**Background**

Small vegetable growers raise seedlings in plug trays and still plant much of them by hand. Farm co-operatives and machinery dealers want a walk-behind machine for their catalogues. It takes seedlings from the tray and plants them along a ridge, one row at a time, with one operator. Most buyers have no workshop beyond hand tools.

**Goals**

- Plant at least 50 seedlings a minute at about 400 mm spacing.
- Offer at least four spacings, from about 300 to 600 mm.
- Set planting depth between 50 and 70 mm, and hold it as the ridge rises and falls.
- Handle seedlings up to 100 mm tall without crushing them.
- Plant 200 m of row at 400 mm spacing between visits to the headland.
- Survive a buried stone or a jam without lasting damage.
- Drive on the road at 1.2 to 1.7 m/s, and reverse at no more than 0.6 m/s.
- Turn at the row's end with no more than 200 N on the handle.

**Constraints**

- Volume: 300 machines a year.
- Factory cost: about €6,500.
- Trays: flexible, 590 × 300 mm, 8 × 16 cells at 36 × 36.6 mm pitch, 44 mm deep, cell mouth 31 mm. A wet tray weighs up to 4 kg.
- Ridges: 100 to 300 mm high. Furrow centres are 680, 730 or 780 mm apart.
- Mass up to 270 kg without trays. Length up to 2.4 m and width up to 1.2 m, for a small truck.
- It must stand unattended on a 15° loading ramp.
- Rain, mud, dust and washing down.
- Drive parts enclosed by guards that need a tool to open.
- Wearing parts to be standard sizes where possible.

## Design

## What one plant asks for

Fifty plants a minute at 400 mm means 0.33 m/s. I take 0.41 m/s, a slow walk. At 424 mm spacing that gives 57.6 plants a minute, so each cycle lasts about one second. In it the machine must draw a plug, drop it into a planting cup, open a hole, and move the tray one cell.

The load cases are slipping wheels, a stone under the cup, a 15° ramp, and lifting the machine with its wheels far behind.

## Main choices

| Question | Option | Result |
|---|---|---|
| Timing | Battery, motors and controller | Several sealed drives and sensors, against the cost aim |
| | **One engine, chains and cams** | Chosen; hand tools can service it |
| Ridge height | Fixed axle over the ridge | A 300 mm ridge needs wheels over 600 mm, and depth can't follow the ground |
| | **Swinging wheel legs** | Chosen; 500 mm wheels, 305 mm of travel |
| Cup path | Single rotating arm | Standing still over the soil needs a 67 mm arm: a 135 mm stroke, less than 60 mm depth plus a 100 mm plant |
| | **Two linked arms** | Chosen; 318 mm stroke |

The engine sits in front, the cup and picker in the middle, and the tray at the operator's end. Two 40 × 30 × 4 mm box rails, 300 mm between centres, carry everything.

## A hole that stands still

The cup's arms are 114 and 45 mm long and turn against each other. Gears of 40:20 and 22:44 teeth keep the cup upright. At the bottom the arms subtract: (114 − 45) mm × 6.03 rad/s = 0.42 m/s backwards, almost the ground speed.

A cam opens the two stainless jaws. The cup hangs on a sprung pivot and yields at about 175 N when it meets a stone.

## From cell to cup

A crank, a slotted rocker and a roller in a fixed groove carry two needles from tray to cup. They enter 34 mm into the 44 mm cell. The needles are cranked, so the gripper block stands 50 mm ahead of the gripper's shaft. Its arm passes beside the stem.

A Geneva drive turns a quarter turn per plant. A 4:1 gear pair makes that one turn of the reversing screw, which is one 36 mm cell. After eight plants a ramp works a ratchet, and a ten-rod drum pulls the tray down 36.6 mm.

## Power and its fuse

The 3.1 kW engine gives 18.5 N·m at 1,600 rpm. In road gear the wheels could get 18.5 × 1.25 × 2 × 3.71 × 3 = 515 N·m before losses. A 15° ramp with trays needs 258 kg × 9.81 × sin 15° × 0.25 m = 164 N·m.

At the cup shaft the engine could give 18.5 × 27.8 = 514 N·m, enough to wreck the drive. A 3.5 mm shear pin in the take-off sprocket limits this to about 80 N·m.

Spacing comes from a gear pair outside the gearbox. Every pair has 100 teeth in total, so the shafts stay put: 32:68, 28:72, 25:75, 22:78 and 19:81 give 300, 363, 424, 501 and 602 mm. The planting clutch lets go only with the cup at the top, where a pin finds a slot in the park disc.

## Lifting, turning and parking

A roller on the ridge moves a hydraulic valve. With the legs nearly level, lifting takes about 2,000 N × 337 / 75 = 9 kN at the leg pins. A 40 mm cylinder at 100 bar pushes 12.6 kN. A second cylinder levels the body. The pump is on the engine's shaft, so the lift works with the drive disengaged.

A dog clutch for each wheel steers. The front wheels' bars slide in the front beam in 25 mm steps; the rear wheels are pinned at matching steps.

The front legs are 370 mm long; at 345 mm the nose would sit 12 mm low on a 300 mm ridge. A stop ends the right rear leg's swing 40° down. At 45° its wheel could run 12 mm into the front one.

The brake acts on the countershaft, which turns 11.1 times per wheel turn. Its spring gives 240 N × 148 / 35 = 1,015 N on the lining, and × 0.35 × 45 mm that is 16 N·m. The main clutch lever lifts it.

## Pieces and how they are made

At 300 a year, tools must be cheap. That rules out die casting and large injection moulds for housings and covers.

| Pieces | Material | Process |
|---|---|---|
| Rails, beams, racks | S235 tube and rod | Sawn or bent, welded |
| Lugs, lever plates, leg plates | S235, S355 | Laser cut, holes finished afterwards |
| Gearbox halves | Aluminium A356 | Sand cast with draft, then machined |
| Cup cases; gripper arm and block | Aluminium 6061-T6 | Milled; sawn bar |
| Most gears | 16MnCr5 | Hobbed, case-hardened |
| Drive shafts | 42CrMo4 | Turned, many from hexagon bar |
| Picker and jaw cams, ratchet, pawl, park disc | 450 HB wear steel | Laser cut; the park disc's ramp milled |
| Leg shells; beak jaws | DC01; stainless 304 | Pressed |
| Belt and chain guards | DC01, 2 mm | Laser cut, bent |
| Hood, console covers | ASA, 2.5 mm | Thermoformed, routed |

Bought: engine, wheels, pump, valve, cylinders, chains, sprockets, belt, bearings, seals and trays.

## Cables and oil

Sheathed cables with threaded adjusters run from the levers to the right rail and along it. Oil goes from the gearbox sump through a strainer to the pump, valve and cylinders, and back. The only wiring is the engine's stop lead.

## Assembly and service

1. Weld and paint the frame.
2. Build and close the gearbox, then hang it from the rails.
3. Fit the picker, the cup unit and their chains, and time them.
4. Add press rollers, legs, lift, engine and belt.
5. Fit the tray carriage, guards, wheels, console and levers.

Two screws free the guard over the shear pin. The spacing gears change with the gearbox in place.

## Check against the brief

| Target | Verdict |
|---|---|
| 50 plants/min near 400 mm | Met: 57.6 at 424 mm |
| Four spacings, 300 to 600 mm | Met: five, by changing the gear pair; 25:75 is fitted, the other pairs are extras |
| Depth 50 to 70 mm | To be tested; ten lever notches |
| 100 mm seedlings | Room met: the gripper arm's underside stays about 110 mm above the tray. Leaves must pass a 15 mm notch in the plate that strips off the plug; to be tested |
| 200 m per filling | Met: five trays, 640 plants, 232 m even at 363 mm |
| Stone or jam | Sprung cup and shear pin; to be tested. Missed for a jammed picker: 80 N·m / 35 mm × 95 / 230 = 0.94 kN or more at the gripper bends the 2.5 mm needles, so its sprocket needs a weaker pin of its own |
| Road and reverse speed | Met at 1,600 rpm: 1.51 and 0.52 m/s. The road limit of 1.7 comes at 1,805 rpm, so the governor needs a stop below that |
| 200 N to turn | About 140 N raised from a high ridge, to be tested; missed at working height: 2,335 N × 131 / 1,165 = 263 N there, and up to 2,335 N × 204 / 1,092 = 436 N on a 100 mm ridge, where the wheels stand 73 mm further back and raising only dips the nose. Wheels nearer the weight would tip back sooner on a ramp, so the front legs must go down with the rear ones and lift the body level before each turn |
| Trays | Met: drum and screw match both pitches. A wet tray pulls 39 N × sin 50° × 58 mm = 1.7 N·m on the drum; detent and pad hold 2.6. How it bends round the drum is to be tested |
| Ridges 100 to 300 mm | Met: the rear legs reach 40 to 345 mm, the front ones about 75 to 310 mm |
| Furrows | Met: 680, 730, 780 mm |
| Mass, length, width | Met as drawn: 238 of 270 kg; about 2.16 m, or 2.23 m with the front legs fully down, of 2.4; about 1.06 m at the widest track, of 1.2. Prop, cage, covers and the front legs' lift must fit into the 32 kg left |
| 15° ramp | Needs 13.6 N·m empty and 14.7 with wet trays, against about 16; thin, to be tested. The brake spring must be stronger, sized for a wet lining and for a hand that can still lift it. Missed nose up: at working height, weight over 131 / tan 15° = 489 mm high tips it back, so it also needs a rear prop that reaches the ground at every height of the legs |
| Weather and mud | Seals and closed cases; to be tested |
| Enclosed drives | Met for belt, chains and drive gears; missed for the brake drum, park disc, reversing screw and tray ratchet, which run open. Drum, disc and ratchet need screwed covers that clear the brake arm, the cables and the feed lever; the carriage rings the screw, so a screwed screen must stand round the carriage's path there |
| Standard wearing parts | Met for chains, belt, bearings and seals |
| €6,500 | Not costed; served by one engine, laser-cut plate, sand casting and thermoforming. Every piece must be priced before release |

Trade-offs, the first two still open:

- The cup stands still over the soil only near 424 mm. At 300 mm it slips back at about 0.18 m/s, and at 600 mm it drags forward at 0.11 m/s. Both need a planting trial; if plants lean, those spacings need arms of other lengths.
- At 300 mm the picker runs 81 cycles a minute, which needs a trial.
- The machine can't plant on flat ground.

These must change:
- The main clutch lever stays in when released, so there is no dead-man stop. It must spring back and set the brake when a bail on the handle is let go.
- Cup and picker work in the open. A screwed cage must close them in, but for tray and soil.
- With both steering clutches pulled, the brake no longer holds the wheels. An interlock must keep one engaged, and that wheel's grip on the ramp be tested.

Open points:

- None of these changes is in the model that follows.
- Its release waits for brake, prop, clutch lever, steering, cage, covers, picker pin, governor stop, costing, the tests and trials named above, and front legs that go down with the rear ones.

design.py (build123d, millimetres) builds the pieces and their assembly, and ends with product, the parts list, where each made piece names the folder of its shop programs. Its other words: bodies: what moves as one, the first standing still; joins: how the copies of a body hold; joints: a tree, each at 0 in the pose drawn; flexible: thin and springy; stops: copies that meet at the end of a range; loops: pins that close a linkage; couples: gears, screws, belts and cables; followers: pushed along until they touch; rolls: how it runs on the floor; springs: their two ends; cables: drawn only; order: each copy with the way it comes from, and how far; show: about six seconds of the product at work; along: threaded on before the wire is fixed; pushed: stays until it is moved on; bends: pressed aside as the other moves; in_place: wound, tied or threaded where it sits; limbs: a latch, tab or flap that bends as part of its piece; carries: the load of its use; yearly: how many are made in a year; spec: the ratings, loads, sizes and flows of such a product; turn: leaves its place by turning; aside: pushed off its place meanwhile; drives: what moves each axis; tools: tool points with their payload; tolerances: datums, sizes and fits that matter, by piece. Part 1 of 9:

FILE: design.py
"""Walk-behind single-row automatic vegetable transplanter.

x to the operator's right, y forward, z up. A point of the side view is a Vector (y, z).
"""
import math

from build123d import *


SUB, COMMON = Mode.SUBTRACT, Mode.INTERSECT
UP = (Align.CENTER, Align.CENTER, Align.MIN)
O = Vector(0, 0)
SIDES = (1, -1)
HANDS = (("right", 1), ("left", -1))


def polar(r, angle):
    return Vector(r * math.cos(math.radians(angle)), r * math.sin(math.radians(angle)))


def bearing_of(v):
    return math.degrees(math.atan2(v.Y, v.X))


def apex(a, ra, b, rb, hand=1):
    """The point ra from a and rb from b, to the left of the line from a to b."""
    d = (b - a).length
    return a + polar(ra, bearing_of(b - a) + hand * math.degrees(math.acos((ra * ra + d * d - rb * rb) / (2 * ra * d))))


def meshing(a, teeth_a, turn_a, b, teeth_b):
    """The turn at which the gear at b meshes with the gear at a."""
    line = bearing_of(b - a)
    return (line + 180 + ((line - turn_a) * teeth_a - 180) / teeth_b) % (360 / teeth_b)


def pitch_radius(chain, teeth):
    return chain[0] / 2 / math.sin(math.pi / teeth)


# Fits
RUN = 0.06  # off a shaft that turns or slides
TIGHT = 0.03  # on a shaft that is pressed in
K6 = 0.01  # on a bearing's seat
DOWEL_FIT = 0.02  # off the reamed hole that holds a dowel
HEX_PLAY, HEX_TIGHT = 0.2, 0.08  # in a hexagon bore that slips on, or is pressed on
K7 = 0.01  # off the seat of a bearing's outer ring
BACKLASH = 0.2  # off each gear's tooth
SPACER = 4  # beside an arm on its shoulder screw
STOP_PIN, STOP_R = 5, 20  # a dowel in a curved slot ends the swing of each lever and arm
CHAIN_06B, CHAIN_08B = (9.525, 6.35, 5.72, 8.2, 11, 5.3), (12.7, 8.51, 7.75, 11.8, 14.5, 7.2)  # ISO 606: pitch, roller, inner width, plate height, width, tooth width
UNIT_BOLTS, UNIT_FLANGE, UNIT_HIGH, UNIT_GRUB = 56, 8, 19, 16  # flanged bearing unit KFL003
PILLOW_BOLTS, PILLOW_HIGH, PILLOW_FOOT = 67, 24, 7  # pillow block KP003
LINK_SPRING_D, LINK_SPRING_WIRE, LINK_SPRING_FREE = 16, 2.5, 52  # extension springs in the clutch cables: 45 N shut, 14.7 N/mm
JOCKEY_D, JOCKEY_REACH = 34, 15  # a roller on each driving chain's slack run, clamped in a slot; it takes up 1 % of wear
PIVOT_HUB, SPRING_STUD, SPRING_REACH = 38, 10, 15  # the length of a welded hub with two bushes; a welded stud, and its neck for a spring's hook

# Chassis and running gear
RAIL_X, RAIL_Z, RAIL_W, RAIL_H, RAIL_WALL = 150, 540, 30, 40, 4
RAIL_REAR, RAIL_FRONT = 460, 2100
RAIL_TOP, RAIL_UNDER = RAIL_Z + RAIL_H / 2, RAIL_Z - RAIL_H / 2
PLATE = 6  # brackets on the rails
BRACKET_X = RAIL_X - PLATE / 2  # their inner face
BEAM, BEAM_WALL, FRONT_BEAM_X, REAR_BEAM_Y, END_PLATE_X = 40, 4, 412, 610, 362
TRACK, WHEEL_D, FRONT_WHEEL_D, TYRE_W, LUGS, LUG = 680, 500, 400, 90, 14, 22
AXLE = Vector(1420, 470)  # the legs swing about the half shafts
LEG = 337  # 76 pitches of chain, with 6 of slack for the jockey; the wheels stand close behind the centre of weight
LEG_TURN = 180 + math.degrees(math.asin((AXLE.Y - WHEEL_D / 2) / LEG))
WHEEL = AXLE + polar(LEG, LEG_TURN)
FRONT_WHEEL, FRONT_PIVOT = Vector(1888, FRONT_WHEEL_D / 2), Vector(RAIL_FRONT + BEAM / 2, RAIL_UNDER - 32)
FRONT_TURN, FRONT_SWING, FRONT_CLAMP = bearing_of(FRONT_WHEEL - FRONT_PIVOT), (-32.5, 23.5), 110  # the front legs are set to the ridge and clamped
FRONT_LEG_T, FRONT_PLATE_T, STUB = 15, 8, 20
TRACK_STEP, TRACK_BAR, TRACK_BAR_LONG, TRACK_BOLTS = 25, 30, 145, (25, 75)  # each wheel moves out by one or two steps, for tracks of 730 and 780
ENGINE_PLATE_Y, ENGINE_Z = (1812, 2010), RAIL_UNDER + PLATE
AXLE_TUBE, HANGER_BOLT = 45, 38
ROCK = Vector(1745, 448)  # rock shaft
ROCK_ARM, ROCK_PLATE, ROCK_D, CYLINDER_CLOSED, CYLINDER_STROKE, ROLL_STROKE = 115, 15, 30, 275, 100, 40
ROCK_CROSS_PIN, ROCK_CROSS_XS = 10, (190, 210)  # two upright pins in each hub
ANCHOR_T, EYE_W = 8, 25.6  # two plates take the lift cylinder's eye between them
LEG_PIN, ROCK_PIN, ROD_OUT = AXLE + polar(90, 96), ROCK + Vector(0, ROCK_ARM), 58
ANCHOR = ROCK_PIN + Vector(CYLINDER_CLOSED + ROD_OUT, 0)
LEG_X, LEG_PLATE = 230, 10  # inner face of leg plates, rock arms and anchor
LEG_HEEL, LEG_STOPS = polar(130, -4), (-175, 115)  # from the axle: the right leg meets one stop 40 degrees up, and its heel the other 40 down
CUP_SHAFT = Vector(1136, 477.5)  # 86 pitches of chain to the picker, 112 to the traverse
PRESS_PIVOT, SENSOR_PIVOT, IDLER_PIVOT = Vector(1290, 400), Vector(1530, 360), Vector(1695, 639)
CABLE_HOLE, GROMMET = Vector(1299, 497), 20
SENSOR_X, IDLER_X = BRACKET_X, 136.5  # inner faces of their lugs
# Rear bar and the hook that hangs from it
REAR_BAR, REAR_BAR_D, REAR_BAR_X = Vector(480, 538), 22, 215
BAR_COLLAR_XS = -207, 181
STAND_HOOK = [(196, REAR_BAR.X - 15, REAR_BAR.Y + 12), (196, REAR_BAR.X - 15, 470), (228, REAR_BAR.X - 15, 470)]


# Gearbox, about the half shafts. At 1600 rpm the machine runs 0.41 m/s planting, 1.51 on the road and 0.52 in reverse.
MODULE, FINAL_MODULE, FACE, FINAL_FACE = 2, 2.5, 10, 18
PINION, LOW_GEAR, ROAD_GEAR, REVERSE_GEAR, REVERSE_IDLER = 17, 63, 40, 49, 20
SPACING_GEARS = 25, 75  # plants 424 apart; the pairs 32:68, 28:72, 22:78 and 19:81 give 300, 363, 501 and 602
COUNTER = polar(FINAL_MODULE * (PINION + LOW_GEAR) / 2, 20)
INPUT = COUNTER + polar(MODULE * (PINION + LOW_GEAR) / 2, 0)
PRIMARY_GEARS, PRIMARY_FACE, PRIMARY_HUB = (18, 36), 12, 10  # the engine turns anticlockwise seen from its shaft's end; this third mesh makes the wheels run forward
PRIMARY = INPUT + polar(MODULE * sum(PRIMARY_GEARS) / 2, 0)
TAKE_OFF = COUNTER + polar(MODULE * sum(SPACING_GEARS) / 2, 103)  # 110 pitches of chain to the cup shaft, with 9 of slack for the jockey
IDLER_AT = apex(COUNTER, MODULE * (REVERSE_GEAR + REVERSE_IDLER) / 2, INPUT, MODULE * (PINION + REVERSE_IDLER) / 2, -1)
FORK, FORK_T, FORK_RAIL, GROOVE_D = 64, 6, 12, 32  # a fork's reach from its rail
STEER_RAIL, CLUTCH_RAIL, SHIFT_RAIL = Vector(-FORK, 0), TAKE_OFF + Vector(-FORK, 0), INPUT + Vector(0, FORK)
SHIFT, DOG_LIFT, DOG_R, DOG_D, DOG_X = 23, 8, 18.5, 6, 13  # travels; the dogs are three dowels that enter six holes
LOW_X, ROAD_X = -35, 26  # middles of the gears on the countershaft
CASE_ROOM = [(O, 87), (INPUT, 54), (PRIMARY, 28), (SHIFT_RAIL, 22), (TAKE_OFF, 37), (CLUTCH_RAIL, 22)]
CASE_WALL, CASE_FLANGE, CASE_FLOOR, CASE_FACE, CASE_DRAFT, RAIL_BOSS = 7, 10, 66, 90, 1.5, 60
CLUTCH_SPRING_X, CLUTCH_SPRING_D, CLUTCH_SPRING_WIRE = DOG_X + 12.2 + FORK_T, 22.5, 1.8  # on each clutch rail, from the fork to the case, so that it can't cock the rail
CASE_BOLTS = [CASE_ROOM[k][0] + polar(CASE_ROOM[k][1] + 13, a) for k, a in ((2, 0), (1, -65), (0, -68), (0, -125), (0, 178), (5, 150), (4, 85), (3, 55))]
CASE_DOWELS = [polar(100, -155), PRIMARY + polar(41, -40)]
AXLE_BOLTS = [polar(32.5, a) for a in (0, 120, 240)]
COVER_POSTS, WALL_BOLTS = [COUNTER + polar(44, a) for a in (-118, -5)], [PRIMARY + Vector(-27, s * 32) for s in SIDES]
OIL_PORT, FILLER_PORT = Vector(40, -45), Vector(-28, 62)  # suction and breather on the right, drain and return on the left; oil to 10 under the half shafts, liquid gasket between the halves
BANJOS, BANJO_SPOUT = ((1, OIL_PORT, -15), (-1, FILLER_PORT, 100)), 22
GEAR_HEX, CLUTCH_HEX = 19, 22
BULL_TURN = meshing(COUNTER, PINION, 0, O, LOW_GEAR)
ROAD_TURN = meshing(INPUT, ROAD_GEAR, 0, COUNTER, ROAD_GEAR)
PRIMARY_TURN = meshing(INPUT, PRIMARY_GEARS[1], 0, PRIMARY, PRIMARY_GEARS[0])
IDLER_TURN = meshing(INPUT, PINION, 0, IDLER_AT, REVERSE_IDLER)
REVERSE_TURN = meshing(IDLER_AT, REVERSE_IDLER, IDLER_TURN, COUNTER, REVERSE_GEAR)
TAKE_OFF_TURN = meshing(COUNTER, SPACING_GEARS[0], 0, TAKE_OFF, SPACING_GEARS[1])
SPACING_X, PULLEY_X, LEG_CHAIN_X = CASE_FACE + 0.5, 118, LEG_X + LEG_PLATE + JOCKEY_REACH  # the belt comes off between its pulley and the rail
PRIMARY_X, PRIMARY_PIN_X, PULLEY_PIN_X = CASE_FLOOR - PRIMARY_HUB - PRIMARY_FACE, CASE_FLOOR - PRIMARY_HUB / 2, PULLEY_X - 15
PLANTING_CHAIN_X, PICKER_CHAIN_X, TRAVERSE_CHAIN_X, SPROCKET_HUB = -174, -190, -206, 10.4
SMALL_SPROCKET, CUP_SPROCKET, LEG_SPROCKETS = 13, 30, (11, 33)
PLANTING_JOCKEY, JOCKEY_SLOT, JOCKEY_BRACKET = Vector(1232, 477.5), (466, 502), (1210, 1254, 448, RAIL_UNDER)
SHEAR_PIN = 3.5  # in the take-off sprocket; it shears at 80 N m and saves the chains and shafts
PIN_X = (CHAIN_06B[5] + SPROCKET_HUB) / 2  # from a sprocket's teeth to its pin
LEG_HUB = 13
LEG_PIN_X = LEG_CHAIN_X + (CHAIN_08B[5] + LEG_HUB) / 2
RAIL_RING_X, DETENT_X = 74, 79  # O-rings on the clutch rails; the ball that holds the shift rail in three gears and two neutrals
RING_LEAD, RING_LEAD_ANGLE = 2, 20  # the lead-in by which each of these rings enters its bore, to ISO 3601-2
CLUTCH_RAIL_END, PLANTING_RAIL_END, SHIFT_RAIL_END = 104, 100, 122  # the cables screw into them
SHIFT_TAIL, VENT_X, VENT_DEEP = 106, 38, 0.5  # the shift rail's right end runs in oil under a cap, and a flat lets the oil back
RAIL_CAP_D, RAIL_CAP_X, ROD_SEAL_D, ROD_SEAL_W = 16, 84, 18, 4  # that cap, and the seal at the rail's left end
SOCKET_X, SOCKET_PIN_X = 96, 106  # where the sprocket shaft slips over the planting shaft
SLEEVE_X = 174  # the axle tube's shoulder
PILLOW_X, PILLOW_PAD = -164.5, 15  # the bearing beside the take-off sprocket
# Fixed-position stop: the planting shaft turns once for each plant, and its dogs come out only where a pin on their rail finds the slot of a disc. That holds the cup at the top
PARK_R, PARK_TURN, PARK_SPAN, PARK_PIN, PARK_DISC_X = 30, -50, 12, 8, 119.5
# The slot ends in a ramp, which throws the pin out while the dogs still hold. Only its last 3 are a wall, and the pin reaches them with the dogs 1.3 clear
PARK_LIFT, PARK_T, PARK_WALL, PARK_RAMP, PARK_RAMP_W, PARK_RAMP_RUN = 11, 10, 3, 20, 12, (-3, 24)
PARK_AT = TAKE_OFF + polar(PARK_R, PARK_TURN)
# Interlock: a pawl lies either in the shift rail's notch or behind that pin, so the planter runs in planting gear only
INTERLOCK, INTERLOCK_X, INTERLOCK_T, NOTCH_R, NOTCH_DEEP = Vector(150, 86), 96.2, 4, 10, 2.5
# Brake on the countershaft, which turns with the wheels in every gear and in neutral. A spring puts it on with 16 N m, enough for a ramp of 18 degrees; the clutch lever lifts it
BRAKE_R, BRAKE_W, BRAKE_PLAY, BRAKE_PIN_X, LINING, LINING_ARC, BRAKE_PIVOT = 45, 10, 1, 108, 4, (-122, -76), Vector(120, -24)
BRAKE_SPRING_AT, BRAKE_SPRING_LONG, BRAKE_TAIL, BRAKE_SWING = Vector(148, 10), 69, Vector(172, 0), 5
BRAKE_TONGUE = Vector(2, 50)  # from the seat to the tip of the tongue, which keeps the spring from buckling
BRAKE_SEAT = AXLE + BRAKE_PIVOT + BRAKE_SPRING_AT.rotate(Axis.Z, BRAKE_SWING) + Vector(0, 1)
BRAKE_X, BRAKE_BRACKET = -CASE_FACE - (BRAKE_W + BRAKE_PLAY) / 2, BRAKE_SEAT + Vector(0, BRAKE_SPRING_LONG)

# Legs, lift and engine
SHELL_ROOM, SHELL_T, SHELL_DEEP, SHELL_FLANGE = [(O, 39), (Vector(LEG, 0), 84)], 2, 35, 22
SHELL_BOLTS = [c + polar(r + 15, a) for (c, r), angles in zip(SHELL_ROOM, ((130, 230), (-80, 0, 80))) for a in angles] + [Vector(x, s * (54.5 + x * 45 / LEG)) for x in (90, 220) for s in SIDES]
SHELL_X = LEG_X + LEG_PLATE
LEG_JOCKEY, LEG_JOCKEY_SLOT = Vector(150, 33), (12, 39)  # along and across the leg
LEG_JOCKEY_AT = AXLE + LEG_JOCKEY.rotate(Axis.Z, LEG_TURN)
WHEEL_BOSS_X, HUB_X = SHELL_X + SHELL_DEEP, TRACK / 2 - 30
BEARING_CUP, SEALING_CAP = 19, 4  # short, to pass the chain guard, and open at its back, so that an anvil bears the inner ring and the wheel shaft while they are pressed; a sealing cap then shuts it
LINK_X, LIFT_X = SHELL_X + 27.2, 27.2 - LEG_X
LINK_TURN, LINK = bearing_of(LEG_PIN - ROCK_PIN), (LEG_PIN - ROCK_PIN).length
ENGINE, ENGINE_X, ENGINE_SHAFT_Z = Vector(1893, ENGINE_Z + 95), 92, 95  # output shaft, and the face that it stands out of
ENGINE_BOLTS = [(ENGINE_X - x, ENGINE.X + y) for x in (22, 98) for y in (-62, 86)]
ENGINE_PULLEY, INPUT_PULLEY, IDLER_D = 80, 100, 76  # pitch diameters, section A
ENGINE_SLIDE = 8  # each way in its slots: 32 of belt
PUMP_X, PUMP_POSTS, PUMP_BOLTS = 138, [polar(55, s * 60) for s in SIDES], [polar(30, a) for a in (15, 195)]  # about the engine's shaft; the posts also keep the slack belt off the pulley's flanks
BELT_CASE = [(1608, 690), (1608, 556), (1590, 540), (1590, 470), (1616, 447), (1678, 447), (1836, 522)]  # its rear and lower edges
BELT_CASE_FRONT, BELT_GUARD_X, LOWER_GUARD_X, BELT_PAD_Y = 1960, RAIL_X + 3, 133, 1620
IDLER_ARM, IDLER_LEAN, IDLER_SWING, IDLER_TAIL = 100, -15, 20, polar(28, -85)  # on the slack upper run; lifted, the roller gives the belt 18 of slack
IDLER_HEEL, IDLER_STOP, RETURN_SPRING_LONG, IDLER_STRETCH = polar(34, 100), 180, 70, 13
IDLER, IDLER_ARM_X = IDLER_PIVOT + polar(IDLER_ARM, IDLER_LEAN), IDLER_X - PLATE - SPACER - 0.15
IDLER_SPRING_X, RETURN_SPRING_X, RETURN_ANCHOR = 141, IDLER_ARM_X - 6.5, IDLER_HEEL - Vector(RETURN_SPRING_LONG, 0)
TANK_BOSSES, FILLER = [(x, y) for x in (-70, 0) for y in (1810, 1930)], (55, 1880)
HOOD_Z, HOOD_TOP, HOOD_X, HOOD_Y = 705, 822, 132, (1690, 2125)
FORMED = 2.5  # wall of the formed covers
VALVE_Y = 1705

# Planting cup on two linked rotating gear cases. The cases turn against each other and the cup runs upright on an ellipse.
LONG_ARM, SHORT_ARM = 114, 45
LONG_GEARS, SHORT_GEARS, SHORT_MODULE = (40, 27, 20), (22, 18, 44), 1.25  # sun, idler, planet
ELBOW, WRIST = CUP_SHAFT + Vector(0, LONG_ARM), CUP_SHAFT + Vector(0, LONG_ARM + SHORT_ARM)
LONG_IDLER = Vector(MODULE * (LONG_GEARS[0] + LONG_GEARS[1]) / 2, 0)
SHORT_IDLER = apex(O, SHORT_MODULE * (SHORT_GEARS[0] + SHORT_GEARS[1]) / 2, Vector(SHORT_ARM, 0), SHORT_MODULE * (SHORT_GEARS[1] + SHORT_GEARS[2]) / 2)
LONG_ROOM, SHORT_ROOM = [(O, 44), (Vector(LONG_ARM, 0), 25)], [(O, 17), (Vector(SHORT_ARM, 0), 30.5), (SHORT_IDLER, 15)]
LONG_SCREWS = [LONG_ROOM[k][0] + polar(LONG_ROOM[k][1] + 5.5, a) for k, a in ((0, 180), (0, 85), (0, -85), (1, 80), (1, -80))]
SHORT_SCREWS = [SHORT_ROOM[k][0] + polar(SHORT_ROOM[k][1] + 5.5, a) for k, a in ((0, -115), (1, -60), (1, 55), (2, 125))]
CASE_RIM, CASE_PLATE, CASE_COVER, CASE_POCKET, ELBOW_PIN_TURN = 11, 11, 28, 20, 210
SHORT_X, LONG_X, SUN_NECK = -48, -89, 44  # inner faces of the two cases
SHORT_GEAR_X, LONG_GEAR_X = SHORT_X - CASE_PLATE - 0.3, LONG_X - CASE_PLATE - 0.3
SHORT_IDLER_AT, LONG_IDLER_AT = ELBOW + Vector(SHORT_IDLER.Y, SHORT_IDLER.X), CUP_SHAFT + Vector(0, LONG_IDLER.X)
LONG_IDLER_TURN = meshing(CUP_SHAFT, LONG_GEARS[0], 90, LONG_IDLER_AT, LONG_GEARS[1])
PLANET_TURN = meshing(LONG_IDLER_AT, LONG_GEARS[1], LONG_IDLER_TURN, ELBOW, LONG_GEARS[2])
SHORT_IDLER_TURN = meshing(ELBOW, SHORT_GEARS[0], 90, SHORT_IDLER_AT, SHORT_GEARS[1])
WRIST_TURN = meshing(SHORT_IDLER_AT, SHORT_GEARS[1], SHORT_IDLER_TURN, WRIST, SHORT_GEARS[2])
CUP = WRIST + Vector(-100, 25)  # on the cup's axis, level with the jaws' hinges
BEAK_LONG, BEAK_R, BEAK_TIP_R, BEAK_T, JAW_HINGE, JAW_OPEN = 160, 31, 7, 1.2, 37.7, 11
BRACKET_FACE, FUNNEL_Z, FUNNEL_HIGH, FUNNEL_SCREWS = 42, 6, 66, [Vector(y, 22) for y in (-9, 9)]
CUP_PLATE, CHEEK_X, CUP_POST, RIB_X, RIB_LONG = 8, -40, Vector(54, 31), 10, 80  # bracket, post and cheek are a yoke that carries both ends of the jaws' pins
FRONT_HINGE, REAR_HINGE = CUP + Vector(JAW_HINGE, 0), CUP - Vector(JAW_HINGE, 0)
ROLLER, JAW_CAM_R, JAW_CAM_LIFT, JAW_CAM_SCREWS = 22, 23, 12, [polar(17, a) for a in (130, 250)]
JAW_ROLLER = WRIST + Vector(0, JAW_CAM_R + ROLLER / 2)
JAW_SPRING_AT = Vector(0, -40)  # from each hinge
JAW_CAM_LAW = (165, 215, 280, 335)  # the cup's turn from the top at which the jaws start to open, are open, start to shut, are shut
# Stone relief: the cup hangs on the wrist's shaft and a spring holds it down on a stop. From 175 N it swings back and up, and the wrist sees 32 N m at most
RELIEF_SWING, RELIEF_POST, RELIEF_EAR, RELIEF_ANCHOR = 30, polar(42, 165), polar(80, 80), Vector(-140, 66)
WRIST_ARM_X, WRIST_ARM_T, WRIST_PIN_TURN, RELIEF_X = BRACKET_FACE + PIVOT_HUB + 0.2, 10, 70, BRACKET_FACE + CUP_PLATE + SPRING_REACH
RELIEF_TURN, RELIEF_LONG = bearing_of(RELIEF_ANCHOR - RELIEF_EAR), (RELIEF_ANCHOR - RELIEF_EAR).length - SPRING_STUD
CASE_HUB, CASE_HUB_PIN, HUB_SCREWS = 30, 20, [polar(22, 45 + 90 * k) for k in range(4)]  # a steel hub, pinned to the cup shaft, carries the long case
# Picker: crank, slotted rocker and a roller in a fixed groove
TRAY_L, TRAY_W, TRAY_DEEP, TRAY_T, TRAY_CORNER = 590, 300, 44, 0.6, 10  # Japanese standard plug tray, 128 cells
ROWS, COLUMNS, ROW_PITCH, COLUMN_PITCH, CELL_MOUTH, CELL_BOTTOM, CELL_CORNER, DRAIN = 16, 8, 36.6, 36, 31, 18, 1.1, 12
TRAY_TOP, SLOPE = Vector(466, 1208), 50  # upper edge of the loaded tray's rim
PICK_S = (TRAY_L + (ROWS - 1) * ROW_PITCH) / 2  # down the slope to the row that is picked
CRANK, CRANK_CENTRES, ROCKER, FOLLOWER_LINK, NEEDLE_REACH, NEEDLE_DEPTH, ROCKER_MID = 35, 130, 230, 50, 160, 34, 121.5
ROCKER_SWING = math.degrees(math.asin(CRANK / CRANK_CENTRES))
GRIPPER_IN = TRAY_TOP + polar(PICK_S, -SLOPE) + polar(NEEDLE_REACH - NEEDLE_DEPTH, 90 - SLOPE)
ROCKER_PIVOT = GRIPPER_IN - polar(ROCKER, ROCKER_MID + ROCKER_SWING)
ROCKER_TURN = ROCKER_MID - ROCKER_SWING
GRIPPER, CRANK_SHAFT = ROCKER_PIVOT + polar(ROCKER, ROCKER_TURN), ROCKER_PIVOT + polar(CRANK_CENTRES, ROCKER_MID)
CRANK_TURN, LINK_UP = ROCKER_TURN - 90, 60
NEEDLE_TILT, GROOVE_RISE = 4, 93.5 - SLOPE  # the needles stand before the gripper's axis; so tilted, their tips keep within 3.5 of the cell's middle
CRANK_PIN, GROOVE_END, GROOVE_START = CRANK_SHAFT + polar(CRANK, CRANK_TURN), GRIPPER + polar(FOLLOWER_LINK, LINK_UP), GRIPPER_IN + polar(FOLLOWER_LINK, LINK_UP - SLOPE - NEEDLE_TILT)
GROOVE = [GROOVE_START - polar(3, GROOVE_RISE), GROOVE_START + polar(56, GROOVE_RISE), GROOVE_END - polar(16, 18), GROOVE_END + polar(3, 18)]
GROOVE_BEND, GROOVE_POSTS = 24, [Vector(945, 940), Vector(995, 945)]
ROCKER_X, FOLLOWER_X, GROOVE_X, PINCH_X = -56, -70, -78, -104  # inner faces
POST = BRACKET_X + GROOVE_X - PLATE
PINCH_CAM_R, PINCH_CAM_LIFT, PINCH_CAM_LAW, PINCH_ARM, PINCH_TAIL = 22, 14, (72, 136, 305, 350), 60, 141  # the needles close as they enter the plug
PINCH_ROLLER = CRANK_SHAFT + polar(PINCH_CAM_R + ROLLER / 2, 18)
PINCH_PIVOT = PINCH_ROLLER + polar(PINCH_ARM, 98)
PINCH_SWING, PUSHER_STROKE, NEEDLE_PINCH = 13.4, 33, 1.5
NEEDLE_HINGE, NEEDLE_Z, NEEDLE_TIP, EYE_Z, STRIPPER_TOP = 22, -26, 11, -155, -100
PUSHER_SEAT, PUSHER_POCKET = -20, 13  # the pusher's spring reaches up into a pocket of the block, which gives it room for a soft rate
PUSHER_PIN_Z, PUSHER_SLOT, PUSHER_SPARE = 16, 2.5, 4  # the rod's cross pin runs in a slot of the cable stop and keeps the stripper from turning
# The needles are cranked: block, rod and stripper stand aside over the emptied row, and the seedling has free room along its stem
BLOCK_AHEAD, NEEDLE_Y, NEEDLE_T, NEEDLE_KNEE, GRIPPER_ARM = 50, 11.25, 2.5, -112, (-33, -18)
BLOCK, NEEDLE_CRANK = GRIPPER + Vector(BLOCK_AHEAD, 0), BLOCK_AHEAD - 10.1 - NEEDLE_T / 2 - NEEDLE_Y
ARM_SCREWS = [Vector(sum(GRIPPER_ARM) / 2, s * 5) for s in SIDES]

# Tray carrier. The loaded tray runs down its front; the empty one rises behind it, cell mouths to the operator.
RETURN_TOP, RETURN_SLOPE = Vector(382, 1163), 61.5
BED_T, BED_X, BED_FROM, BED_TO, SIDE_T, DISC_T = 2, 152.5, -32, 456, 4, 3
BED_HOLES = [(s * 126, y) for s in SIDES for y in (200, 420)]  # under the tray: they hold the bed while its edges are broken, and drain it
CARRIAGE_X = BED_X + SIDE_T
FEED_RODS, FEED_ROD, FEED_DEPTH, DRUM_X, TIE = 10, 15, 36, 144, 12  # the rods of the feed drum enter between the cells
FEED_R = FEED_RODS * ROW_PITCH / 2 / math.pi
FEED_S = PICK_S - ROW_PITCH / 2 + 0.3
DRUM = TRAY_TOP + polar(FEED_S, -SLOPE) + polar(-FEED_DEPTH - FEED_R, 90 - SLOPE)
RETURN_END = RETURN_TOP + polar(TRAY_L, -RETURN_SLOPE)
GUIDE_D, GUIDE_XS = 4, (-108, -36, 36, 108)
GUIDE_R = (RETURN_END - DRUM).length + GUIDE_D / 2
GUIDE_BEND, GUIDE_RUN, GUIDE_FLARE, GUIDE_LEAD = 93, 48, 15, 30  # the tray runs straight off the drum, under the wires' raised tips, and bends inside them
GUIDE_CENTRE = TRAY_TOP + polar(FEED_S + GUIDE_RUN, -SLOPE) + polar(GUIDE_D / 2 + 0.6 - GUIDE_BEND, 90 - SLOPE)
GUIDE_BACK = GUIDE_R - (DRUM - RETURN_TOP).dot(polar(1, 90 - RETURN_SLOPE))  # behind the empty tray's rim
STRAP_S, STRAP_W, STRAP_T, STRAP_BACK = 196, 40, 3, GUIDE_BACK + GUIDE_D / 2
GUARD_X, GUARD_D, GUARD_S, HOOP_X, HOOP_S, HOOP_BOLT = 197, 16, 166, 98, 128, Vector(80, -4)
TIES = [GUIDE_CENTRE + polar(GUIDE_BEND + GUIDE_D / 2 + TIE / 2, a) for a in (5, -50)]
# Traverse: a Geneva drive and a 4:1 pair turn the reversing screw once for each plant
LAY_SHAFT, GENEVA_CENTRES, GENEVA_TURN, GENEVA_PIN, GENEVA_LOCK = Vector(678, 586), 70, 125, 10, 37
GENEVA_R = GENEVA_CENTRES / math.sqrt(2)
GENEVA = LAY_SHAFT + polar(GENEVA_CENTRES, GENEVA_TURN)
STEP_MODULE, STEP_GEAR, GENEVA_KEY = 1.5, 68, polar(22, 45)  # the wheel is pressed on the gear, and a dowel through both keeps it from slipping
SCREW = GENEVA + polar(STEP_MODULE * (STEP_GEAR + PINION) / 2, 147)
SCREW_TURN = meshing(GENEVA, STEP_GEAR, GENEVA_TURN, SCREW, PINION)
SCREW_D, SCREW_GROOVE, SCREW_DEEP, SHOE_X = 28, 6, 3.5, -178
LAST_COLUMN, TURN_ROUND = (COLUMNS - 1) * COLUMN_PITCH / 2, ((60, COLUMN_PITCH), (40, 27), (40, 18), (40, 9))  # degrees and lead, from the last column to where the two grooves join
TRAVERSE = round(LAST_COLUMN + sum(turn * lead for turn, lead in TURN_ROUND) / 360)
SHOE_D, SHOE_BLADE, SHOE_TIP, SHOE_SADDLE, SHOE_HOUSING = 24, 4.6, 1.6, 15, 56
GUIDE_RAILS, GUIDE_RAIL_D = [Vector(545, 768), Vector(603, 592)], 20
END_PLATE = [(520, 700, 20), (584, 580, 40), (586, RAIL_UNDER, 3), (765, RAIL_UNDER, 6), (765, 830, 30), (660, 830, 60), (520, 790, 20)]
TRAVERSE_ROOM = [(LAY_SHAFT, 64), (Vector(728, 790), 28), (Vector(552, 760), 22), (Vector(604, 596), 20)]
TRAVERSE_POSTS, TRAVERSE_COVER_DEEP = [Vector(728, 662), Vector(592, 742)], 40
UNIT_TURN, CENTRE_X = 112, -12  # the screw's bearing units; the plate that carries its inner end
# Tray feed: at each end of the traverse a ramp draws the pawl back one tooth, and a spring then turns the drum one row
RATCHET_R, RATCHET_DEEP, RATCHET_X, FEED_PIVOT, FEED_ARM, FEED_TAIL, FEED_SWING = 32, 8.2, CARRIAGE_X + 2.2, Vector(642, 612), 142, 42.5, 8.5
# The drum's shaft is a torsion bar that cushions the drum when the pawl locks. It carries three like hubs. The outer two run in the bushes and turn free in the discs; the third is welded to the left disc
DRUM_HEX, DRUM_PLAY, DRUM_SHAFT_X, DRUM_BUSH = 12, 0.1, 180, 18
RATCHET_HEX, RATCHET_HUB, JOURNAL_D, JOURNAL, RATCHET_PIN = 19, 22, 16, 16.2, 13  # the hub's hexagon, its journal and its pin, from the shoulder
DRUM_HUBS = ((1, RATCHET_X - 1), (-1, RATCHET_X - 1), (-1, DRUM_X - DISC_T - RATCHET_HUB))  # side and shoulder
PAWL_PIVOT = FEED_PIVOT + Vector(0, FEED_ARM + 14)
RATCHET_TURN, UNDERCUT, FEED_STOP_R, FEED_LEVER_T = 74, 2.6, 45, 12
FEED_LEVER_X = CARRIAGE_X + 9.5 + FEED_LEVER_T / 2
PAWL_TIP = DRUM + polar(RATCHET_R - RATCHET_DEEP, RATCHET_TURN) + polar(0.3, 122)
PAWL_NOSE = PAWL_TIP + polar(3.5, 88)
PAWL_BACK, PAWL_STOP = 152, 16
PAWL_GUARD = PAWL_NOSE + polar(14 + PAWL_STOP / 2, PAWL_BACK) + polar(PAWL_STOP / 2 + 0.4, PAWL_BACK - 90)  # at rest this welded block keeps the pawl down, and the next tooth can't pass under it
FEED_SLOT, RAMP_T, RAMP_SLOPE, RAMP_SET, RAMP_BOLTS, RAMP_PAD_T = 12, 8, 40, 3, [Vector(s * 16, 44) for s in SIDES], 12  # the lever's slot has 3.5 degrees to spare; each ramp is set in its slots
FEED_SPRING_AT, FEED_SPRING_LONG = FEED_PIVOT + Vector(0, 70), 112  # 350 N at rest: 3.7 N m on the drum, and 5 as the stroke starts
FEED_SPRING_X, SPRING_POST = FEED_LEVER_X + FEED_LEVER_T / 2 + SPRING_REACH, FEED_SPRING_AT + Vector(FEED_SPRING_LONG + SPRING_STUD, 0)
BRAKE_PAD, DETENT = DRUM + polar(36, 200), DRUM + polar(FEED_R, 90 - SLOPE - 180 / FEED_RODS)  # a foam pad damps the drum with 0.7 N m; a ball detent adds 1.9 at each row, against 1.5 of a wet tray

# Handle and console
HANDLE_X, HANDLE_Z, HANDLE_D, HANDLE_WALL, HANDLE_BEND = 245, 1000, 25.4, 2.5, 52
HANDLE_HALF = [(RAIL_X + RAIL_W / 2 + HANDLE_D / 2, REAR_BEAM_Y - BEAM / 2, RAIL_Z), (RAIL_X + RAIL_W / 2 + HANDLE_D / 2, 514, RAIL_Z), (HANDLE_X, 285, HANDLE_Z), (HANDLE_X, 0, HANDLE_Z)]
HANDLE = HANDLE_HALF + [(-x, y, z) for x, y, z in HANDLE_HALF[::-1]]
DECK_T, DECK_Z = 3, HANDLE_Z - HANDLE_D / 2  # the console's plate hangs under the handle
POD_HIGH, CENTRE_HIGH, LOWER_HIGH, LOWER_Z = 57.5, 24.5, 24.5, 716
LEFT_POD = [(-268, 92), (-166, 80), (-166, 300), (-268, 312)]
RIGHT_POD = [(108, 74), (196, 74), (272, 135), (272, 312), (92, 312), (92, 205)]
CENTRE_PANEL = [(-165, 212), (91, 212), (91, 385), (-165, 385)]
LOWER_PANEL = (-172, 172, 300, 524)
POD_POSTS, CENTRE_POSTS = [(-190, 104), (-190, 272), (200, 290), (131, 255), (131, 114)], [(-140, 350), (42, 278)]
GATE_PLATE, GATE_PLATE_T = (121, 164, 85, 265), 1  # under the last two screws
WINDOW_RIM, POD_RIB, CENTRE_LEDGE = (-230, -180, 112, 200), Vector(173, 81), 7  # formed: a rim round the left pod's window, a rib on the right pod's rear, a ledge behind the centre panel
LOWER_POSTS, PALE_POSTS = [(-12, 398), (-148, 495), (148, 498)], [(-25, 470), (100, 475)]
STOP_KNOB, CHOKE_KNOB, LOCK_KNOB, BLACK_KNOB = (12, 278), (68, 322), (-126, 262), (-56, 378)
QUADRANT, QUADRANT_SLOT, QUADRANT_TEETH = (-332, -240, 135, 368), (-311, -293, 150, 345), 10
# Levers: x of the rod, pivot, lean as drawn, the rod's length up to its bend, and its direction and length beyond
GRIP, GRIP_BORE, SHORT_GRIP, SHORT_GRIP_BORE = 70, 55, 45, 32
LEVER_SWING, LEVER_DROP, LEVER_ROD, LEVER_BEND, LEVER_TAIL = 24, 48, 10, 16, 36
CLUTCH_HOOK, PLANTING_HOOK, SHIFT_HOOK = polar(90, 199), polar(60, 167), Vector(0, -57)  # on the upright lever: 25, 16 and 46 of cable; the first two go 5 degrees past centre
LEVER_BACK = {"clutch lever": 36, "planting lever": 30}  # these swing further back than forward
STUD, STUD_NECK, STUD_XS = 10, 8, (-13.5, 27)  # their studs, and the cables' places beside the rod
DEPTH_DROP, DEPTH_BLADE, DEPTH_TONGUE, DEPTH_FLEX = 172, 3, 6.5, 2  # the depth lever's blade springs aside by so many degrees to leave its notch
NOTCHES = [QUADRANT_SLOT[3] - 8 - 17 * k for k in range(QUADRANT_TEETH)]
DEPTH_PIVOT = Vector((NOTCHES[0] + NOTCHES[-1]) / 2, DECK_Z - DECK_T - DEPTH_DROP)
DEPTH_LEAN = round(90 - bearing_of(Vector(NOTCHES[-2], DECK_Z - DECK_T / 2) - DEPTH_PIVOT), 1)
LEVER_Z = DECK_Z - DECK_T - LEVER_DROP
LEVERS = {"lift lever": (-222, Vector(224, LEVER_Z), 24, 132, (0, 0, 1), 60), "clutch lever": (148, Vector(178, LEVER_Z), 24, 138, (0, 0.1, 1), 94),
          "planting lever": (204, Vector(176, LEVER_Z), 24, 130, (0.75, 0, 0.7), 66), "roll lever": (-68, Vector(286, LEVER_Z), -6, 88, (0.95, -0.2, 0.35), 52),
          "depth lever": (-296.4, DEPTH_PIVOT, DEPTH_LEAN, 205, (-0.22, 0.52, 0.83), 55), "shift lever": (112, Vector(372, LOWER_Z - DECK_T - LEVER_DROP), 0, 92, (-0.18, -0.95, 0.3), 104)}
DECK_RIB, DECK_RIB_AT = (137, 5, 20), (LEVERS["clutch lever"][0] + 13.5, LEVERS["clutch lever"][1].X + 16)  # under the deck: it carries the cables' pull from the clutch lever's lug to their stops
HAND_PIVOT, HAND_X, HAND_SWING, HAND_TAIL = Vector(140, DECK_Z - DECK_T - 34), 240, 22, Vector(25, -25)
HAND_LEVER_T = 8
THROTTLE, THROTTLE_EAR = (HANDLE_X, 112, HANDLE_Z), 18.5
SIDE_GUARD = [(-150, 468, LOWER_Z - DECK_T - 8), (-418, 468, LOWER_Z - DECK_T - 8), (-418, 522, LOWER_Z - DECK_T - 8)]
# Racks for four spare trays
RACK_Y, RACK_X, RACK_ZS, RACK_TUBE, RACK_POST, RACK_POST_Y = (1135, 1501), 425, (1004, 734), 10, 25, 1318
RACK_LOOP = [(RAIL_X - RACK_POST / 2, RACK_Y[0], 0), (RACK_X, RACK_Y[0], 0), (RACK_X, RACK_Y[1], 0), (RAIL_X - RACK_POST / 2, RACK_Y[1], 0)]
RACK_BRIDGE_Y, RACK_FIN = 1400, [(0, 0, 0), (0, 0, 52), (0, -215, 52)]
SCOOP_W, SCOOP_L, SCOOP_T, SCOOP_X, SCOOP_Y, SCOOP_LIP = 176, 470, 2.5, 325, 1118, 34
SCOOP_RIBS, SCOOP_RIB_Y = (-56, 0, 56), (36, 315)
RACK_TRAY = (301, 1044)
HOOK = [(-462, 8), (-462, -22), (-505, -52), (-560, -42), (-575, -15)]
# Press rollers and ridge sensor
PRESS_X, PRESS_ROLLER, PRESS_ROLLER_D, PRESS_ROLLER_W, PRESS_TILT, PRESS_SWING = 146, Vector(835, 315), 170, 44, 15, 22
PRESS_TUBE, PRESS_BEND, PRESS_STOP_R, PRESS_STOP = 19, 40, 45, 10
PRESS_EAR, PRESS_PULL, PRESS_SPRING_LONG, PRESS_SPRING_X = polar(70, -50), 20, 160, PRESS_X + 10 + SPRING_REACH  # two springs load each roller with 73 N; their eye bolts set 40 to 85
PRESS_EYE, EYE_TAB = PRESS_SPRING_LONG + 8.4, 32  # along the spring to the eye's middle, and on to the tab
PRESS_BOW = [(PRESS_X + 4 - PRESS_TUBE / 2, y, z) for y, z in ((PRESS_ROLLER.X - 30, 300), (1040, 300), (PRESS_PIVOT.X + 8, PRESS_PIVOT.Y + 3.2))]  # closed ahead of the cup, open over the planted row
SENSOR_ROLLER, SENSOR_ROLLER_D, SENSOR_SWING = Vector(1300, 272), 100, 15  # as near the cup as its cases allow; both hang 15 to 30 under the ridge's top until they ride on it
SENSOR_NOSE, SENSOR_CABLE_X = Vector(-8, 76), PLATE + 1.3 - SENSOR_X
SENSOR_STOP, SENSOR_STOP_T = (1308, 1332), 8  # pushed right up, the arms meet two bars beside the roller; the dowels only carry them hanging

# Stops for the sheaths of the control cables, by their holes' distances from the foot, and the chain guards
LONG_STOP, SHORT_STOP, SHIFT_STOP, DEPTH_STOP, STOP_AHEAD, ADJUSTER = (59, 84), (8.5, 33, 46), (103,), (8,), 56, 24
GRIPPER_STOP, GRIPPER_SCREWS = 68, [Vector(s * 8, -12) for s in SIDES]
PINCH_STOP, IDLER_STOP_Y, SENSOR_STOP_Y = Vector(1014, 739), 1612, 1585
GUARD_POSTS = [Vector(1024, 580), Vector(1020, 690), Vector(1078, 884)]
TAKE_OFF_POSTS, LAY_POSTS = [Vector(y, 533) for y in (1505, 1543)], [Vector(y, 533) for y in (672, 730)]
GUARD_FACE, GUARD_T, GUARD_RIM = -BRACKET_X - PLATE - POST, 2, 52
PAD_BOLT, PAD_X = 14, RAIL_X + 9  # upright pads on the rails: the height of their threads, and the left ones' face
GUARD_PADS = [(1, BELT_GUARD_X, 1660), (1, BELT_GUARD_X, 1805), (-1, PAD_X, 1390), (-1, PAD_X, 1550)]
# The chains run in a closed case: its inner walls, floor and level roofs are welded to the left rail, and three outer sheets come off
CHAIN_FLOOR = [(646, 516), (984, 438), (1085, 415), (1190, 415), (1268, 433), (1360, 455)]
LAY_ROOF, TOWER, CHAIN_ROOF, TAKE_OFF_FRONT = [(792, 582.5), (682, 608.5), (646, 608.5)], (985, 1110, 900), 660, 1562  # the tower's rear, front and top
TROUGH_HOLES = [(850, 504), (1190, 490)]  # they hold the trough while its edges are broken
WALL_X, WALL_FOOT = -RAIL_X - RACK_POST / 2, RAIL_TOP - 1.1  # on the rail's round corner


def side(x, at, turn=0):
    """Lays a piece's XY in the side view, its Z to the right."""
    return Pos(x, at.X, at.Y) * Rot(turn, 0, 0) * Plane.YZ.location


def flip(x, at, turn=0):
    """The same with its Z to the left."""
    return side(x, at, turn) * Rot(180, 0, 0)


def out(hand, x, at, turn=0):
    """The same with its Z outward, on the right (1) or the left (-1)."""
    return side(x, at, turn) if hand > 0 else flip(-x, at, turn)


def xyz(x, at):
    return [round(x, 3), round(at.X, 3), round(at.Y, 3)]


def run_normals(wheels):
    """The outward direction of each straight run, anticlockwise round (centre, radius)."""
    return [bearing_of(b - a) - math.degrees(math.acos((ra - rb) / (b - a).length)) for (a, ra), (b, rb) in zip(wheels, wheels[1:] + wheels[:1])]


def wrap(*wheels):
    """A closed line anticlockwise round (centre, radius); it passes a negative radius on the other side."""
    normals, edges = run_normals(wheels), []
    for k, (a, r) in enumerate(wheels):
        (b, rb), start, end = wheels[(k + 1) % len(wheels)], normals[k - 1], normals[k]
        swing = (end - start) % 360 - (360 if r < 0 else 0)
        edges.append(Edge.make_three_point_arc(a + polar(r, start), a + polar(r, start + swing / 2), a + polar(r, end)))
        edges.append(Edge.make_line(a + polar(r, end), b + polar(rb, end)))
    return Wire(edges)


def flat(wire):
    face = Face(wire)
    return Sketch([face if face.normal_at().Z > 0 else -face])


def hull(*discs, grow=0):
    """The outline round discs (centre, radius), listed anticlockwise."""
    return flat(wrap(*[(c, r + grow) for c, r in discs]))


def rounded_line(points, radii, close=False):
    """A line through points, each corner rounded by its radius."""
    points, ends, edges = [Vector(p) for p in points], [], []
    for k, (p, r) in enumerate(zip(points, radii)):
        if not r or not close and k in (0, len(points) - 1):
            ends.append((p, None, p))
            continue
        u, v = (points[k - 1] - p).normalized(), (points[(k + 1) % len(points)] - p).normalized()
        half = math.acos(u.dot(v)) / 2
        ends.append((p + u * (r / math.tan(half)), p + (u + v).normalized() * (r / math.sin(half) - r), p + v * (r / math.tan(half))))
    for k, (a, mid, b) in enumerate(ends):
        if mid is not None:
            edges.append(Edge.make_three_point_arc(a, mid, b))
        if (close or k < len(ends) - 1) and (ends[(k + 1) % len(ends)][0] - b).length > 1e-6:
            edges.append(Edge.make_line(b, ends[(k + 1) % len(ends)][0]))
    return Wire(edges)


def outline(*corners, r=0):
    """A polygon; a corner (x, y, radius) has a radius of its own."""
    corners = [(c.X, c.Y) if isinstance(c, Vector) else c for c in corners]
    return flat(rounded_line([c[:2] for c in corners], [c[2] if len(c) > 2 else r for c in corners], close=True))


def panel(x0, x1, y0, y1, r=0):
    return outline((x0, y0), (x1, y0), (x1, y1), (x0, y1), r=r)


def disc(d, at=O):
    return flat(Wire.make_circle(d / 2)).moved(Pos(at))


def hexagon(across, turn=0):
    return outline(*[polar(across / math.sqrt(3), turn + 60 * k) for k in range(6)])


def curved_slot(centre, r, start, end, width):
    a, b, w = centre + polar(r, start), centre + polar(r, end), width / 2
    arcs = [[centre + polar(r + w, t) for t in (start, (start + end) / 2, end)], [centre + polar(r + w, end), b + polar(w, end + 90), centre + polar(r - w, end)],
            [centre + polar(r - w, t) for t in (end, (start + end) / 2, start)], [centre + polar(r - w, start), a + polar(w, start - 90), centre + polar(r + w, start)]]
    return flat(Wire([Edge.make_three_point_arc(*arc) for arc in arcs]))


def stop_slot(start, end, play=0.2, r=STOP_R, pin=STOP_PIN):
    """The slot whose ends meet a stop pin at these angles."""
    spare = math.degrees((play - 0.05) / r)
    return curved_slot(O, r, start + spare, end - spare, pin + 2 * play)


def pierced(sketch, *cuts):
    """A sketch less other sketches and less holes (diameter, centre, centre, ...)."""
    with BuildSketch() as result:
        add(sketch)
        for cut in cuts:
            add([disc(cut[0], Vector(p)) for p in cut[1:]] if isinstance(cut, tuple) else cut, mode=SUB)
    return result.sketch


def united(*sketches):
    with BuildSketch() as result:
        add(list(sketches))
    return result.sketch


def folded(points, t, r):
    """The section of a sheet t thick along a centre line, bent at the inner radius r."""
    points, faces = [Vector(p) for p in points], ([], [])
    ways = [(b - a).normalized() for a, b in zip(points, points[1:])]
    for p, u, v in zip(points, ways[:1] + ways, ways + ways[-1:]):
        normal, left = (u + v).rotate(Axis.Z, 90) / (1 + u.dot(v)), u.cross(v).Z
        for face, hand in zip(faces, SIDES):
            q = p + normal * (hand * t / 2)
            face.append((q.X, q.Y, 0 if abs(left) < 1e-9 else r if left * hand > 0 else r + t))
    return outline(*faces[0], *faces[1][::-1])

def turned(outside, inside=(), edge=0.5):
    """Half the section of a turned piece: steps (diameter, length) from z = 0, with chamfered ends."""
    length = sum(step[1] for step in outside)

    def flank(steps, way):
        points, z = [], 0
        for d, step in steps:
            points += [(d / 2, z), (d / 2, z + step)]
            z += step
        if z < length - 1e-6:
            points += [(0, z), (0, length)]
        (r0, z0), (r1, z1) = points[0], points[-1]
        first = [(r0 + way * edge, z0), (r0, z0 + edge)] if r0 else points[:1]
        last = [(r1, z1 - edge), (r1 + way * edge, z1)] if r1 else points[-1:]
        return first + points[1:-1] + last

    return Plane.XZ * outline(*flank(outside, -1), *flank(inside, 1)[::-1])


def toothed(module, teeth):
    """An involute gear of 20 degrees, one tooth on +X."""
    pitch = module * teeth / 2
    base, tip, root = pitch * math.cos(math.radians(20)), pitch + module, pitch - 1.25 * module
    involute = lambda r: math.sqrt(max(r * r / base / base - 1, 0)) - math.acos(min(base / r, 1))
    half = lambda r: math.degrees((math.pi * module - 2 * BACKLASH) / 4 / pitch + involute(pitch) - involute(r))
    corner = (math.pi / 4 - 1.25 * math.tan(math.radians(20))) * module + BACKLASH / 2  # of the hob's tooth, which leaves the root's curve
    under = lambda r: 180 / teeth - math.degrees(math.acos(root / r) - (math.sqrt(r * r - root * root) - corner) / pitch)
    foot, edges = math.hypot(base, max(pitch * math.sin(math.radians(20)) - 1.25 * module / math.sin(math.radians(20)), 0)), []
    mid, heel, neck = (foot + tip) / 2, under(root), root + (foot - root) / 3
    for k in range(teeth):
        a = 360 * k / teeth
        for way in (-1, 1):
            edges.append(Edge.make_three_point_arc(polar(root, a + way * heel), polar(neck, a + way * under(neck)), polar(foot, a + way * half(foot))))
            edges.append(Edge.make_three_point_arc(*[polar(r, a + way * half(r)) for r in (foot, mid, tip)]))
        edges.append(Edge.make_three_point_arc(polar(tip, a - half(tip)), polar(tip, a), polar(tip, a + half(tip))))
        edges.append(Edge.make_three_point_arc(polar(root, a + heel), polar(root, a + 180 / teeth), polar(root, a + 360 / teeth - heel)))
    return flat(Wire(edges))


def box_section(w, h, wall):
    return pierced(panel(-w / 2, w / 2, -h / 2, h / 2, 1.5 * wall), panel(wall - w / 2, w / 2 - wall, wall - h / 2, h / 2 - wall, wall / 2))


def tube_section(path, d, wall=0):
    """A tube's or rod's section at the start of its path."""
    return Plane(path @ 0, z_dir=path % 0) * (pierced(disc(d), (d - 2 * wall, O)) if wall else disc(d))


def bent(points, r):
    return rounded_line(points, [r] * len(points))


def at_height(z, sketch):
    return sketch.moved(Pos(0, 0, z))


def cross_hole(d, z, turn=0):
    """A hole across the Z axis, to be extruded both ways."""
    return Plane((0, 0, z), z_dir=polar(1, turn)) * disc(d)


def dome(sketch, high, draft, edge):
    """One skin of a formed cover: drafted, with a rounded top edge."""
    with BuildPart() as skin:
        extrude(sketch, high, taper=draft)
        fillet(skin.faces().sort_by(Axis.Z)[-1].edges(), edge)
    return skin.part


def cover_shape(skin, t, cuts):
    """A formed cover t thick, with the openings that are routed from above."""
    with BuildPart() as cover:
        add(skin(0))
        add(skin(t), mode=SUB)
        extrude(cuts, 200, mode=SUB)
        split(bisect_by=Plane.XY.offset(0.3))  # it stands on its posts, clear of the plate
    return cover.part


def holes(d, *places):
    return [disc(d, Vector(p)) for p in places]


def bolt_shape(d, length):
    """DIN 6921."""
    across, head, flange = {6: (10, 6.6, 14.2), 8: (13, 8.1, 18), 10: (15, 9.2, 22.3)}[d]
    with BuildPart() as bolt:
        revolve(Plane.XZ * outline((0, -length), (0.4 * d, -length), (d / 2, 0.1 * d - length), (d / 2, 0), (flange / 2, 0), (flange / 2, 1.2), (across / 2 - 1, 2.6), (0, 2.6)), Axis.Z)
        extrude(hexagon(across), head)
    return bolt.part


def screw_shape(d, length, head, high, key):
    """A socket screw."""
    with BuildPart() as screw:
        revolve(Plane.XZ * outline((0, -length), (0.38 * d, -length), (d / 2, 0.12 * d - length), (d / 2, 0), (head / 2, 0), (head / 2, high, 0.1 * d if high >= d else 0.85 * high), (0, high)), Axis.Z)
        extrude(at_height(0.45 * high, hexagon(key)), high, mode=SUB)
    return screw.part


def ring_shape(bore, outside, width):
    with BuildPart() as ring:
        extrude(pierced(disc(outside), (bore, O)), width)
    return ring.part


def race_shape(bore, outside, width):
    with BuildPart() as race:
        revolve(turned([(outside, width)], [(bore, width)], 0.3), Axis.Z)
    return race.part


def dowel_shape(d, length):
    with BuildPart() as dowel:
        revolve(turned([(d, length)], edge=0.1 * d), Axis.Z)
    return dowel.part


def neck_pin_shape(d, length):
    """DIN 1469; a spring's loop lies in the neck."""
    with BuildPart() as pin:
        revolve(turned([(d, length - 4.5), (0.7 * d, 2), (d, 2.5)]), Axis.Z)
    return pin.part


def spring_pin_shape(d, length):
    """ISO 8752, along X about the origin."""
    with BuildPart() as pin:
        extrude(Plane.YZ * pierced(disc(d), (0.6 * d, O), panel(0, d, -0.3, 0.3)), length / 2, both=True)
    return pin.part


def circlip_shape(groove, wide, t):
    """DIN 471."""
    with BuildPart() as clip:
        extrude(pierced(disc(groove + 1.7 * wide, Vector(0, 0.15 * wide)), (groove, O), panel(-0.6 * wide, 0.6 * wide, -groove, 0)), t)
    return clip.part


def bush_shape(bore, outside, length, flange, t):
    """The flange stands on z = 0, the body goes down."""
    with BuildPart() as bush:
        revolve(turned([(outside, length - t), (flange, t)], [(bore, length)], 0.2).moved(Pos(0, 0, t - length)), Axis.Z)
    return bush.part


def seal_shape(bore, outside, width):
    with BuildPart() as seal:
        revolve(Plane.XZ * outline((bore / 2 + 1, 0), (outside / 2, 0), (outside / 2, width), (outside / 2 - 2, width), (outside / 2 - 2, 2), (bore / 2 + 2.5, 2), (bore / 2 + 2.5, width - 1), (bore / 2, width - 2)), Axis.Z)
    return seal.part


def slim_seal_shape(bore, outside, width):
    with BuildPart() as seal:
        revolve(Plane.XZ * outline((bore / 2 + 1, 0), (outside / 2, 0), (outside / 2, width), (bore / 2 + 1, width), (bore / 2, width - 1)), Axis.Z)
    return seal.part


def sprocket_shape(chain, teeth, bore, hub, hub_length, pin):
    """The teeth lie about z = 0 with a gap on +X; the hub points to +Z and is drilled for a pin."""
    r, seat, t = pitch_radius(chain, teeth), chain[1] / 2 + 0.05, chain[5]
    gap = hull((Vector(r, 0), seat), (Vector(r + 2 * seat, 0), 1.7 * seat))
    with BuildPart() as sprocket:
        extrude(pierced(disc(2 * r + 0.8 * chain[1]), *[gap.rotate(Axis.Z, 360 * k / teeth) for k in range(teeth)]), t / 2, both=True)
        extrude(disc(hub), t / 2 + hub_length)
        Hole(bore / 2)
        extrude(cross_hole(pin, (t + hub_length) / 2), hub, both=True, mode=SUB)
    return sprocket.part


def chain_shape(chain, *wheels, jockey=None):
    """A closed roller chain about z = 0, anticlockwise round two sprockets (centre, teeth, turn) and then over a jockey."""
    pitch, roller, inner, high, width, _ = chain
    discs = [(c, pitch_radius(chain, teeth)) for c, teeth, _ in wheels] + ([] if jockey is None else [(jockey, -(JOCKEY_D + roller) / 2)])
    normals, seated = run_normals(discs), []
    for k, (c, teeth, turn) in enumerate(wheels):
        first = normals[k - 1] - 180 / teeth
        gaps = sorted((turn + 360 * j / teeth - first) % 360 for j in range(teeth))
        seated.append([c + polar(discs[k][1], first + a) for a in gaps if a <= (normals[k] - normals[k - 1]) % 360 + 360 / teeth])
    for c, r in discs[2:]:
        seated.append([c + (polar(1, normals[1]) + polar(1, normals[2])).normalized() * r])
    rollers = []
    for here, there in zip(seated, seated[1:] + seated[:1]):
        count = round((there[0] - here[-1]).length / pitch)
        rollers += here + [here[-1] + (there[0] - here[-1]) * (k / count) for k in range(1, count)]
    plates = pierced(hull(*discs, grow=high / 2), hull(*discs, grow=-high / 2))
    with BuildPart() as links:
        extrude([at_height(inner / 2, plates).face(), at_height(-width / 2, plates).face()], (width - inner) / 2)
        extrude([at_height(-inner / 2, disc(roller - 0.5, p)).face() for p in rollers], inner)
    return links.part
